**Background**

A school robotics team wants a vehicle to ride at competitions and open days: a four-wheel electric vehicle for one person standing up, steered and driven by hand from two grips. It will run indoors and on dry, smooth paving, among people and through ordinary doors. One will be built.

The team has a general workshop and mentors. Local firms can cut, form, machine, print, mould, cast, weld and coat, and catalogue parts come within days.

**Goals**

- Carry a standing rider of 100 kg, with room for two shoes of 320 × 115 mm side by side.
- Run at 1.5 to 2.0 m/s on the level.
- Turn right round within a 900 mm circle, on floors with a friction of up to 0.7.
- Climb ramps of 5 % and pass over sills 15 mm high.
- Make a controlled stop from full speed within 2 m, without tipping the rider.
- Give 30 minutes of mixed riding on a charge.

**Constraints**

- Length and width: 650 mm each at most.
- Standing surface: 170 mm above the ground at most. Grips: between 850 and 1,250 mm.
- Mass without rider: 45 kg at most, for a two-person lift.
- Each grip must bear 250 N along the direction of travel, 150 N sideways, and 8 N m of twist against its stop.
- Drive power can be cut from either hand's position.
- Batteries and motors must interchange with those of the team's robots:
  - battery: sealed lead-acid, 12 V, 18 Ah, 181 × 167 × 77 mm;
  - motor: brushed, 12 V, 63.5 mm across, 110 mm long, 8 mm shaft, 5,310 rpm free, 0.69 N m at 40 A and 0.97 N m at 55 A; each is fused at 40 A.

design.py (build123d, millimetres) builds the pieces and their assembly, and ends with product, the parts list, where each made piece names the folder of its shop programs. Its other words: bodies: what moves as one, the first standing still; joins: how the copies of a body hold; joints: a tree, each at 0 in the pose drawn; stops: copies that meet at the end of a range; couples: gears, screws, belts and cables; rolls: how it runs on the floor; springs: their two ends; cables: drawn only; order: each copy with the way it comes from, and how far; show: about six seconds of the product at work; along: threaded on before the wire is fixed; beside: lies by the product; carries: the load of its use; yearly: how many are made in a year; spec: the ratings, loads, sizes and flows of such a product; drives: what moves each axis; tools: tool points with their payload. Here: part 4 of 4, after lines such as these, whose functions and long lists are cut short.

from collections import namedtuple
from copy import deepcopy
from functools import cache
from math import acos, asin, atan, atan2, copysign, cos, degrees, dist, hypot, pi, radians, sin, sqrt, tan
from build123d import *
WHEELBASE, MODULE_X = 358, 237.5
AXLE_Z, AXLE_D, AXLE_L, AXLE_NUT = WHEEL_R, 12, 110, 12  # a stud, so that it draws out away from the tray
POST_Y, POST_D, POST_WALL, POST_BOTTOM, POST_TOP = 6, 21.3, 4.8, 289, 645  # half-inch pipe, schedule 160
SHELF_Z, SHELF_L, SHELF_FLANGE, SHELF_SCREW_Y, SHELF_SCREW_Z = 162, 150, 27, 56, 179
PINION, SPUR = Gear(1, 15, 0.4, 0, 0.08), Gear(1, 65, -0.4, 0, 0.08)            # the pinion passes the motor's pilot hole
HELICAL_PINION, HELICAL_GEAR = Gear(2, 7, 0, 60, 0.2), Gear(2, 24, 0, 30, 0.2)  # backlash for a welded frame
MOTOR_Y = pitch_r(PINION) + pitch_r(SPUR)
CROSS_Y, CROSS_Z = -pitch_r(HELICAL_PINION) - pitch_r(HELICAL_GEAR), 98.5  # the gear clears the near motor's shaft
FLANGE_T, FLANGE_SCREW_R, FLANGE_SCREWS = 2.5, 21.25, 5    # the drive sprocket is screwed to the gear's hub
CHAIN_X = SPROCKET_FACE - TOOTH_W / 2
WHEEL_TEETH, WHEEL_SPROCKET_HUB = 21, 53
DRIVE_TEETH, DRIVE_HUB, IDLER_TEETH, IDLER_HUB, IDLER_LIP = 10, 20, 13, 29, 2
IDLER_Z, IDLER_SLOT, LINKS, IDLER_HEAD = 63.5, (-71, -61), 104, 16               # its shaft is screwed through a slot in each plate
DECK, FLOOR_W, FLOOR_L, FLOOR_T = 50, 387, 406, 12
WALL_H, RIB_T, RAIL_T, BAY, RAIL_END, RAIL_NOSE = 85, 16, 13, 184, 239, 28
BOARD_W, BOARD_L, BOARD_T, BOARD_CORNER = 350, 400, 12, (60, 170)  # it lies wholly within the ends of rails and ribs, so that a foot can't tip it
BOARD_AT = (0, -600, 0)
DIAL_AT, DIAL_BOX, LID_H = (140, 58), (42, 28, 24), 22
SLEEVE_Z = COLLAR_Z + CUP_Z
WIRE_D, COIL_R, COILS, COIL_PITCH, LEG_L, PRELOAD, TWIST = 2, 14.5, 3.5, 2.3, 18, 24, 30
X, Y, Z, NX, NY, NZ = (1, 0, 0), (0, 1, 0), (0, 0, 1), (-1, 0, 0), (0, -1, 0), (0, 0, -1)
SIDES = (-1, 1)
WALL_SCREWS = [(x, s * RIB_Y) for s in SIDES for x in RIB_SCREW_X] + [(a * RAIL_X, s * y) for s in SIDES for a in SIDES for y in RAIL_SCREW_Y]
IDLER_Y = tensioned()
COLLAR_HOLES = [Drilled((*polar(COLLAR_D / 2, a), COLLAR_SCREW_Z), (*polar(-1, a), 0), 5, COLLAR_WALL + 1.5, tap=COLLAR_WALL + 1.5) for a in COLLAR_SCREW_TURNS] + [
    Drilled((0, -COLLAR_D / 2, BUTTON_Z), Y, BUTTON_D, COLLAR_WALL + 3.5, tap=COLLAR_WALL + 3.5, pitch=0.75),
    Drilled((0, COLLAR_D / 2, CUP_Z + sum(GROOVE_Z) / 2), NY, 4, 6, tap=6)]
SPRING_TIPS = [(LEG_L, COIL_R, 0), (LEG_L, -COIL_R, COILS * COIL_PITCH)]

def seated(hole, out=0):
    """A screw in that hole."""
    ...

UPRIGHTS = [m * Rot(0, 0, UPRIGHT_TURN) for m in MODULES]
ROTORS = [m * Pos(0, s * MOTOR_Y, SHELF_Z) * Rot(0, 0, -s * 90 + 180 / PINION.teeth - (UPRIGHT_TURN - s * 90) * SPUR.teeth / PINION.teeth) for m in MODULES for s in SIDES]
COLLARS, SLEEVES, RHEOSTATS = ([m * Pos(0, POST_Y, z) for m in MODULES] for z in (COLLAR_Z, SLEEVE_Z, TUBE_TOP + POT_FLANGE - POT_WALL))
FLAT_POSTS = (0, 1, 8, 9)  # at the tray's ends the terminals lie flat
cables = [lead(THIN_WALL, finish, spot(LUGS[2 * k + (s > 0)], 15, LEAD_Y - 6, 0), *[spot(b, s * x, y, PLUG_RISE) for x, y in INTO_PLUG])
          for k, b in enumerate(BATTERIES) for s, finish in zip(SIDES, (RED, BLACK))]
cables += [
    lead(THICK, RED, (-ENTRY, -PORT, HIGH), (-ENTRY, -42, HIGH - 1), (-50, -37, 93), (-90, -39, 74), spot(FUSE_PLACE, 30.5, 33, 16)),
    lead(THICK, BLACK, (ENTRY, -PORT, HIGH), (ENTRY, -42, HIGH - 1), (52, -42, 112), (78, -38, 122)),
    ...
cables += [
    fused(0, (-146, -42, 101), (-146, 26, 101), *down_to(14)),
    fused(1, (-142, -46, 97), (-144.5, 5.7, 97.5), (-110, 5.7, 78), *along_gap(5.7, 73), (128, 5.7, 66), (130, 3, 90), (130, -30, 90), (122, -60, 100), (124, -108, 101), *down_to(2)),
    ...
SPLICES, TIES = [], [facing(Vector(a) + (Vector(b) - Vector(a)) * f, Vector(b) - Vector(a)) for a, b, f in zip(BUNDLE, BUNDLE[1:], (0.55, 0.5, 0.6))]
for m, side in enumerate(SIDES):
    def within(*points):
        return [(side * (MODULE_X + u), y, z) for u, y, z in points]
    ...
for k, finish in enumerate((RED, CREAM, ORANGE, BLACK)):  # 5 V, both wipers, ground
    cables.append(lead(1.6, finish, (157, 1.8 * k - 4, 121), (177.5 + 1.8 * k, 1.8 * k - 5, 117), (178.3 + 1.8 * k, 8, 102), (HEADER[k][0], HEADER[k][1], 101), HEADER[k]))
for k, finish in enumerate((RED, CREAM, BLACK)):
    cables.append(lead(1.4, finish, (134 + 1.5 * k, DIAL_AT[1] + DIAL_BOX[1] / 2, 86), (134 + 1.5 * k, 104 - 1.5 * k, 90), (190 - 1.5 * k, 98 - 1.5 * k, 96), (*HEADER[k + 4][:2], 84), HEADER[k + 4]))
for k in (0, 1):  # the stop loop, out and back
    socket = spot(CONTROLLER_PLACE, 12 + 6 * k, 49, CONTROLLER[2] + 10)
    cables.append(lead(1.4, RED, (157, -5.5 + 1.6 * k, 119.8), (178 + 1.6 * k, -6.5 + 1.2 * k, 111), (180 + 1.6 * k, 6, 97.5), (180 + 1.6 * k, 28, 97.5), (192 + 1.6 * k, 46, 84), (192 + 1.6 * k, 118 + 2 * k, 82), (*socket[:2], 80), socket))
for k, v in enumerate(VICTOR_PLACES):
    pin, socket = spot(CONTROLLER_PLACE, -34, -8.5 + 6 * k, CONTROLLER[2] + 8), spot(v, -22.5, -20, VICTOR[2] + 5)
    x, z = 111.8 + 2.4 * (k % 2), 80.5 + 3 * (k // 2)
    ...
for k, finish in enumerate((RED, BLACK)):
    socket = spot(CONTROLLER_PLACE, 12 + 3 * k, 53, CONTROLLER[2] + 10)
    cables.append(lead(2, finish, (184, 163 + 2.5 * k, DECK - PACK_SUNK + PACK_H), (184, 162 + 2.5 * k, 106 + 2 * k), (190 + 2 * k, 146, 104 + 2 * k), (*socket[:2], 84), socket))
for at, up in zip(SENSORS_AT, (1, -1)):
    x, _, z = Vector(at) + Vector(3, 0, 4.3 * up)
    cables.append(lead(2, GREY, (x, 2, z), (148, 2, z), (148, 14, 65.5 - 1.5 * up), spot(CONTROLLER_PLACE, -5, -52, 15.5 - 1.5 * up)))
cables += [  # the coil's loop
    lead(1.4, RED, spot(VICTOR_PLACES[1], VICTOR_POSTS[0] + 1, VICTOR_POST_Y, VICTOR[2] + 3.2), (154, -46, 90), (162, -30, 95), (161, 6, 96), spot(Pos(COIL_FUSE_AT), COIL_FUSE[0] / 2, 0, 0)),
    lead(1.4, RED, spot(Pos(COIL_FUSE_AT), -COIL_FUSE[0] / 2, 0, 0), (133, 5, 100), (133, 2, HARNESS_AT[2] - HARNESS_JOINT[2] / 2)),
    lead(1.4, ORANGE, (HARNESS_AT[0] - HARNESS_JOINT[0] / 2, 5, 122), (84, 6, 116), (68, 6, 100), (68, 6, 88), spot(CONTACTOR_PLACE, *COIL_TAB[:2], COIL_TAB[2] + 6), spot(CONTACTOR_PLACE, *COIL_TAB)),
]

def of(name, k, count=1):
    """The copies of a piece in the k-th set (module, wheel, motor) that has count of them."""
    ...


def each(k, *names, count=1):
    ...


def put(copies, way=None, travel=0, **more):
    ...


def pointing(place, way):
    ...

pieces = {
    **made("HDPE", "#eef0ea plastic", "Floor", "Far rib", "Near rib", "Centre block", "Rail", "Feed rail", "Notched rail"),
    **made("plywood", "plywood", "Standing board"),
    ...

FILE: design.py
# Screws in tapped metal, the brass inserts of fuse base, contactor and controller among it, go in with medium threadlocker.
# Worm and wheel are lapped together in their frame, both ways, with a non-embedding compound, until the flanks mark across the throat; then washed.
# Both meshes run in tacky open-gear grease with molybdenum disulphide, brushed on afresh whenever the batteries are charged.

# One motor at the wheel, through 31.2 to 1 at 75 %: 0.69 N m at its fuse's 40 A, 0.97 N m at the controller's 55 A limit, 5310 rpm free (1.8 m/s).
# Skidding round with a 100 kg rider at a friction of 0.7 takes 29 N m a side, or 36 A a motor.
SPUR_RATIO, HELICAL_RATIO = SPUR.teeth / PINION.teeth, HELICAL_GEAR.teeth / HELICAL_PINION.teeth
RATIO = SPUR_RATIO * HELICAL_RATIO * WHEEL_TEETH / DRIVE_TEETH
DRIVE = {"rated": round(0.69 * RATIO * 0.75, 1), "peak": round(0.97 * RATIO * 0.75, 1), "speed": round(5310 * 6 / RATIO), "brake": False}

bodies, joints, couples, joins, drives, stops, springs, groups = {"frame": []}, [], [], [], [], [], [], []


def hinge(name, copies, at, axis, **more):
    bodies[name] = copies
    joints.append({"name": name, "type": "hinge", "on": "frame", "moves": name, "at": list(at), "axis": list(axis), **more})


def group(name, *steps):
    groups.append({"group": name, "steps": list(steps)})
    return "@" + name


def bearing(name, n):
    return [f"{name} bearing inner-{n}", f"{name} bearing outer-{n}"]


for k, side in enumerate(("left", "right"), 1):
    x, ends = SIDES[k - 1] * MODULE_X, list(zip((2 * k - 1, 2 * k), ("near", "far"), SIDES))
    plates, chain, outboard, inboard = each(k, "Side plate", "Outer plate"), f"Chain-{k}", (SIDES[k - 1], 0, 0), (-SIDES[k - 1], 0, 0)
    wheel_steps, motor_steps = [], []
    for n, end, s in ends:
        wheel, motor = f"{side} {end} wheel", f"{side} {end} motor"
        hinge(wheel, each(n, "Tyre", "Wheel hub", "Wheel sprocket", "Hub plate") + of("Hub bolt", n, 3) + of("Wheel bearing outer", n, 2), (x, s * WHEELBASE / 2, AXLE_Z), NX)
        hinge(motor, each(n, "Motor rotor", "Motor key", "Motor pinion", "Pinion screw"), (x, s * MOTOR_Y, SHELF_Z), Z)
        couples.append({"follows": motor, "drive": f"{side} upright shaft", "ratio": -SPUR_RATIO, "between": [f"Motor pinion-{n}", f"Spur gear-{k}"]})
        drives.append({"joint": wheel, "by": each(n, "Motor", "Motor rotor"), **DRIVE})
        joins += [[ring, f"Wheel hub-{n}", "press"] for ring in of("Wheel bearing outer", n, 2)]
        built = group(wheel, put(each(n, "Wheel hub", "Tyre")), put(bearing("Wheel", 2 * n - 1), NX, 15), put(f"Short spacer-{n}", NX, 20), put(f"Hub spacer-{n}", X, 55),
                      put(bearing("Wheel", 2 * n), X, 15), put(f"Long spacer-{n}", X, 20),
                      put(f"Wheel sprocket-{n}", X, 25), put(f"Hub plate-{n}", NX, 12), put(of("Hub bolt", n, 3), NX, 65))
        wheel_steps += [put(built, (0, s, 0), 130), put(f"Axle stud-{n}", outboard, 105), put(f"Axle nut-{2 * n - 1}", outboard, 25),
                        put(f"Axle washer-{n}", inboard, 20), put(f"Axle nut-{2 * n}", inboard, 25)]
        motor_steps += [put(each(n, "Motor", "Motor cap", "Motor rotor") + of("Motor grommet", n, 2), Z, 45), put(of("Motor screw", n, 2), NZ, 15),
                        put(f"Motor key-{n}", pointing(ROTORS[n - 1], X), 5), put(f"Motor pinion-{n}", NZ, 35), put(f"Pinion screw-{n}", pointing(ROTORS[n - 1], NX), 6)]
    hinge(f"{side} cross shaft", each(k, "Helical gear", "Drive sprocket", "Tail bearing outer", "Cross bearing outer") + of("Flange screw", k, FLANGE_SCREWS), (x, CROSS_Y, CROSS_Z), X)
    hinge(f"{side} upright shaft", each(k, "Upright shaft", "Spur gear", "Helical pinion", "Upright washer", "Upright nut", "Top bearing inner", "Foot bearing inner")
          + each(k, "Upright key", "Gear spacer", count=2), (x, 0, AXLE_Z), Z)
    hinge(f"{side} idler", of("Idler sprocket", k) + of("Idler bearing outer", k, 2), (x + CHAIN_X, IDLER_Y, IDLER_Z), NX)
    hinge(f"{side} grip", each(k, "Grip sleeve", "Sleeve screw", "Rubber grip", "Rheostat shaft"), (x, POST_Y, SLEEVE_Z), (0, 0, -SIDES[k - 1]), range=[-TWIST, TWIST])
    button = COLLARS[k - 1] * seated(COLLAR_HOLES[2])
    hinge(f"{side} stop", of("Stop button", k), button.position, pointing(button, NZ), type="slide", range=[0, 3], holds_by=each(k, "Stop switch", "Stop button"))
    near = f"{side} near wheel"
    couples += [
        {"follows": f"{side} far wheel", "drive": near, "between": [f"Wheel sprocket-{2 * k}", f"Wheel sprocket-{2 * k - 1}"], "belt": chain},
        {"follows": f"{side} idler", "drive": near, "between": [f"Idler sprocket-{k}", f"Wheel sprocket-{2 * k - 1}"], "belt": chain},
        {"follows": f"{side} cross shaft", "drive": f"{side} far wheel", "between": [f"Drive sprocket-{k}", f"Wheel sprocket-{2 * k}"], "belt": chain, "crossed": True},
        {"follows": f"{side} upright shaft", "drive": f"{side} cross shaft", "ratio": -HELICAL_RATIO, "between": each(k, "Helical pinion", "Helical gear")}]
    stops += [{"joint": f"{side} grip", "at": s * TWIST, "between": [f"Grip sleeve-{k}", f"Grip dowel-{3 * k}"]} for s in SIDES]
    tips = [list((SLEEVES[k - 1] * Pos(0, 0, WIRE_D / 2 + 0.5) * Pos(p)).position) for p in SPRING_TIPS]
    springs.append({"copy": f"Centring spring-{k}", "from": ["frame", tips[0]], "to": [f"{side} grip", tips[1]], "window": True})
    # MIG welds. The rheostat's mount is bedded in silicone, so that the tube takes the hand's side load and the rheostat's shaft follows.
    webs, gussets = of("Arch web", k, 2), of("Arch gusset", k, 2)
    joins += [[a, p, "weld"] for a in each(k, "Tall arch", "Low arch") for p in plates + webs + of("Post", k)]
    joins += [[c, p, "weld"] for c in gussets for p in each(k, "Tall arch", "Post")]  # 3 mm fillets on both faces, run round the lower edge
    joins += [[c, plates[0], "weld"] for c in each(k, "Floor angle", "Rib pad")] + [[f"Jack lug-{k}", plates[k - 1], "weld"]] + [[f"Bulkhead-{k}", p, "weld"] for p in plates]
    joins += [[nut, f"Motor shelf-{k}", "press"] for nut in of("Shelf nut", k, 4)] + [each(k, "Post grommet", "Post") + ["press"]]
    joins += [[ring, f"Helical gear-{k}", "press"] for ring in each(k, "Tail bearing outer", "Cross bearing outer")] + [[pin, f"Grip collar-{k}", "press"] for pin in of("Grip dowel", k, 3)]
    joins += [[ring, f"Idler sprocket-{k}", "press"] for ring in of("Idler bearing outer", k, 2)]
    joins += [each(k, "Top bearing outer", "Motor shelf") + ["press"], each(k, "Rheostat mount", "Handle tube") + ["glue"], each(k, "Rubber grip", "Grip sleeve") + ["press"]]

    shelf = group(f"{side} motor shelf", put(f"Motor shelf-{k}"), put(of("Shelf nut", k, 4)[::2], X, 5), put(of("Shelf nut", k, 4)[1::2], NX, 5), put(bearing("Top", k), NZ, 10), *motor_steps)
    foot = group(f"{side} foot", put(f"Foot block-{k}"), put(bearing("Foot", k), NZ, 15), put(f"Bearing retainer-{k}", NZ, 10), put(of("Retainer screw", k, 2), NZ, 15))
    keyed, spacers, across = of("Upright key", k, 2), of("Gear spacer", k, 2), pointing(UPRIGHTS[k - 1], X)
    upright = group(f"{side} upright", put(f"Upright shaft-{k}"), put(keyed[1], across, 8), put(f"Spur gear-{k}", NZ, 105), put(spacers[1], NZ, 90), put(keyed[0], across, 8),
                    put(f"Helical pinion-{k}", NZ, 70), put(spacers[0], NZ, 50), put(foot, NZ, 30), put(f"Upright washer-{k}", NZ, 15), put(f"Upright nut-{k}", NZ, 15))
    cross = group(f"{side} cross", put(f"Helical gear-{k}"), put(bearing("Tail", k), X, 55), put(f"Cross shaft-{k}", X, 60), put(bearing("Cross", k), X, 35),
                  put(f"Drive sprocket-{k}", X, 25), put(of("Flange screw", k, FLANGE_SCREWS), X, 22))
    idler = group(f"{side} idler", put(f"Idler sprocket-{k}"), put(bearing("Idler", 2 * k - 1), X, 15), put(bearing("Idler", 2 * k), X, 10),
                  put(f"Idler shaft-{k}", X, 75), put(f"Idler spacer-{k}", NX, 60))
    jack = group(f"{side} jack", put(f"Jack screw-{k}"), put(f"Jack nut-{k}", Y, 25))
    shelf_screws, ends = of("Shelf screw", k, 4), list(zip(of("Shaft washer", k, 4), of("Shaft screw", k, 4), (NX, X, NX, X)))
    screwed = [step for ring, screw, way in ends for step in (put(ring, way, 10), put(screw, way, 20))]
    group(f"{side} module", put(plates[0]), put(f"Floor angle-{k}", NZ, 30), put(f"Rib pad-{k}", inboard, 10), put(f"Bulkhead-{k}", outboard, 10), put(f"Low arch-{k}", Z, 30),
          put(plates[1], outboard, 30), put(f"Jack lug-{k}", X, 10), put(f"Tall arch-{k}", Z, 200), put(webs[0], NX, 10), put(webs[1], X, 10), put(f"Post-{k}", Z, 110),
          put(gussets, NY, 35), put(f"Post grommet-{k}", NZ, 10),
          put(shelf, NY, 200), put(shelf_screws[::2], NX, 12), put(shelf_screws[1::2], X, 12),
          put(upright, NZ, 130), put(of("Foot washer", k, 2), outboard, 10), put(of("Foot screw", k, 2), outboard, 90),
          put(cross, NY, 190), *screwed[:4], put(idler, NZ, 60), *screwed[4:],
          *wheel_steps, put(chain, in_place="opened"), put(jack, NY, 22))
    collar = group(f"{side} collar", put(f"Grip collar-{k}"), put(of("Grip dowel", k, 3), Z, 40))
    pot = group(f"{side} rheostat", put(f"Rheostat mount-{k}"), put(each(k, "Rheostat", "Rheostat shaft"), NZ, 45), put(f"Rheostat nut-{k}", Z, 25))
    group(f"{side} handle", put(f"Handle tube-{k}"), put(collar, Z, 140),
          *[put(c, pointing(COLLARS[k - 1] * seated(h), Z), 20) for c, h in zip(of("Collar screw", k, 2), COLLAR_HOLES)],
          put(each(k, "Stop switch", "Stop button"), pointing(button, Z), 22), put(f"Centring spring-{k}", Z, 115), put(pot, Z, 25), put(f"Grip sleeve-{k}", Z, 135),
          put(f"Keeper screw-{k}", pointing(button, NZ), 10), put(f"Sleeve screw-{k}", X, 16), put(f"Rubber grip-{k}", Z, 110))
    for n in (2 * k - 1, 2 * k):
        group(f"handle bolt {n}", put(f"Handle bolt-{n}"), put(f"Handle nut-{n}", inboard, 15))

# The board has no pivot: it lies loose, and is lifted and turned over onto the ribs by hand
BOARD = ["Standing board-1"] + each(1, "Board pin", "Battery pin", "Battery buffer", count=4)
hinge("board", BOARD, (0, BOARD_AT[1] / 2, (DECK + WALL_H + BOARD_T) / 2), Z, type="turn-slide", about=list(NX), loose=True, range={"slide": [0, 40], "turn": [0, 180]})
hinge("speed dial", ["Dial knob-1"], (*DIAL_AT, DECK + LID_H), Z, range=[-135, 135], holds_by=["Dial-1", "Dial knob-1"])

# The board's pins are set in epoxy. The batteries lie in their bays, held by their plugs' latches and the board's pins and buffers.
joins += [[pin, BOARD[0], "glue"] for pin in BOARD[1:]] + [["Dial-1", "Controller-1", "glue"], ["Controller pack-1", "Floor-1", "rests"], *[["Pack foam-1", c, "glue"] for c in ("Controller pack-1", "Pack stay-1")]]
joins += [[c, "Fuse bus-1", "press"] for c in of("Fuse", 1, 4)] + [[c, "Fuse base-1", "press"] for c in ["Fuse cover-1", "Fuse bus-1"] + of("Fuse terminal", 1, 4)]
for k, (name, wraps, s) in enumerate((("Far battery-1", ["Left tape-1", "Right tape-1"], 1), ("Near battery-1", ["Left boot-1", "Right boot-1"], -1)), 1):
    joins += [[name, "Floor-1", "rests"]] + [[c, name, "glue"] for c in wraps + of("Plug bracket", k)]
    lid = (0, -s, 0)
    plug = group(f"plug {k}", put(f"Plug-{k}"), put(f"Plug sleeve-{k}", Z, 20))
    fuse = group(f"fuse {k}", put(f"Battery fuse-{k}"), put(f"Fuse lug-{k}", X, 5), put(f"Plus nut-{k}", X, 8))
    group(f"battery {k}", put(name), put(fuse, lid, 25), put(f"Plus bolt-{k}", NX, 30), put(f"Cable lug-{k}", lid, 20),
          put(f"Minus bolt-{k}", X, 25), put(f"Minus nut-{k}", NX, 10), put(f"Plug bracket-{k}", lid, 10), put(plug, lid, 20), put(f"Plug screw-{k}", NZ, 33),
          put(f"Plug nut-{k}", Z, 10), put(wraps, in_place="wound"))
for n in range(1, 5):
    flat, raised = ([f"Ring terminal-{FLAT_POSTS.index(p) + 1}" for p in range(4 * n - 4, 4 * n) if p in FLAT_POSTS],
                    [f"Raised terminal-{p - sum(f < p for f in FLAT_POSTS) + 1}" for p in range(4 * n - 4, 4 * n) if p not in FLAT_POSTS])
    group(f"speed controller {n}", put(each(n, "Speed controller", "Fan")), put(flat + raised, Z, 35), put(of("Terminal screw", n, 4), Z, 35))

pack = group("pack", put("Controller pack-1"), put("Pack foam-1", Y, 10))
wall_screws = of("Wall screw", 1, len(WALL_SCREWS))
order = groups + [
    put("Floor-1"), put("Far rib-1", Z, 20), put(of("Barrel nut", 1, 2), Y, 18), put(of("Current sensor", 1, 2), NY, 10), put(of("Sensor screw", 1, 2), NY, 15),
    put("Centre block-1", NY, 20), put("Near rib-1", NY, 20), put(wall_screws[:8], NZ, 37),
    put(of("Block screw", 1, 2), NY, 50), put("Socket-1", NY, 55), put("Socket-2", Y, 55), put(of("Socket screw", 1, 2), Z, 45), put("Low socket screw-1", NZ, 47),
    put(["Fuse base-1", "Fuse bus-1"] + of("Fuse terminal", 1, 4), Z, 90), put(["Controller-1", "Serial port-1"], Z, 90), put("Contactor-1", Z, 90), put(of("Unit screw", 1, 6), NZ, 20),
    put(of("Ring lug", 1, 2), Y, 35), put("Ring lug-3", Z, 60), put(of("Contactor bolt", 1, 2), Z, 60),
    *[put(f"@speed controller {n}", Z, 90) for n in range(1, 5)], put(of("Mounting screw", 1, 8), Z, 90),
    put("Negative block-1", NY, 10), put("Negative screw-1", NY, 35),
    put(of("Rail", 1, 2), Y, 20), put(["Feed rail-1", "Notched rail-1"], NY, 30), put(wall_screws[8:], NZ, 37),
    put(["Dial-1", "Dial knob-1"], Z, 70), put("Pack stay-1", Z, 90), put(of("Stay screw", 1, 2), Z, 90), put(pack, Z, 95), put(of("Fuse", 1, 4), Z, 70), put("Fuse cover-1", Z, 80),
    put("@left module", NX, 60), put("@right module", X, 60),
    put(of("Floor washer", 1, 6), Z, 90), put(of("Floor bolt", 1, 4) + of("Strap bolt", 1, 2), Z, 110), put("Floor strap-1", NZ, 20), put(of("Floor nut", 1, 6), NZ, 15),
    put("Tie screw-1", NX, 165), put("Tie screw-2", X, 165),
    put("@left handle", Z, 260), put("@right handle", Z, 260), *[put(f"@handle bolt {n}", (SIDES[n > 2], 0, 0), 15) for n in range(1, 5)],
    put([f"Butt splice-{n}" for n in (1, 3, 5, 7)], NY, 40), put([f"Butt splice-{n}" for n in (2, 4, 6, 8)], Y, 40),
    put("Coil fuse-1", Z, 40), put("Harness joint-1", Z, 20), put(of("Cable tie", 1, len(TIES)), in_place="tied"),
    put("@battery 1", Y, 230), put("@battery 2", NY, 230),
    put(BOARD[0], Z, 20), put(BOARD[1:], Z, 15),
]

product = {
    "name": "Four-wheel stand-on vehicle",
    "yearly": 1,
    "pieces": pieces,
    "bodies": bodies,
    "joins": joins,
    "joints": joints,
    "stops": stops,
    "couples": couples,
    "drives": drives,
    "springs": springs,
    "rolls": {"along": list(Y), "wheels": [[f"{side} {end} wheel", f"Tyre-{2 * a + b + 1}"] for a, side in enumerate(("left", "right")) for b, end in enumerate(("near", "far"))]},
    "tools": [{"on": "Centre block-1", "at": [0, 0, DECK + WALL_H], "payload_kg": 100}],
    "carries": [{"on": ["Far rib-1", "Near rib-1", "Rail-1", "Rail-2", "Feed rail-1", "Notched rail-1"], "newtons": 1000}],
    "beside": BOARD,
    "cables": cables,
    "order": order,
    "show": [{"move": {"board.slide": 40}, "seconds": 0.2}, {"move": {"board.turn": 180}, "seconds": 0.9}, {"move": {"board.slide": 0}, "seconds": 0.3},
             {"move": {"left grip": TWIST, "right grip": TWIST}, "seconds": 0.4}, {"move": {"roll": 640}, "seconds": 1.8},
             {"move": {"left grip": -TWIST, "right grip": -TWIST}, "seconds": 0.5}, {"move": {"roll": 0}, "seconds": 1.8},
             {"move": {"left grip": 0, "right grip": 0}, "seconds": 0.4}],
    "spec": {"grams": 40200, "volts": 12,
             "loads": [{"on": "Rubber grip-1", "newtons": 250, "way": list(Y)}, {"on": "Rubber grip-2", "newtons": 150, "way": list(NX)}, {"joint": "left grip", "newton_metres": 8}]},
}
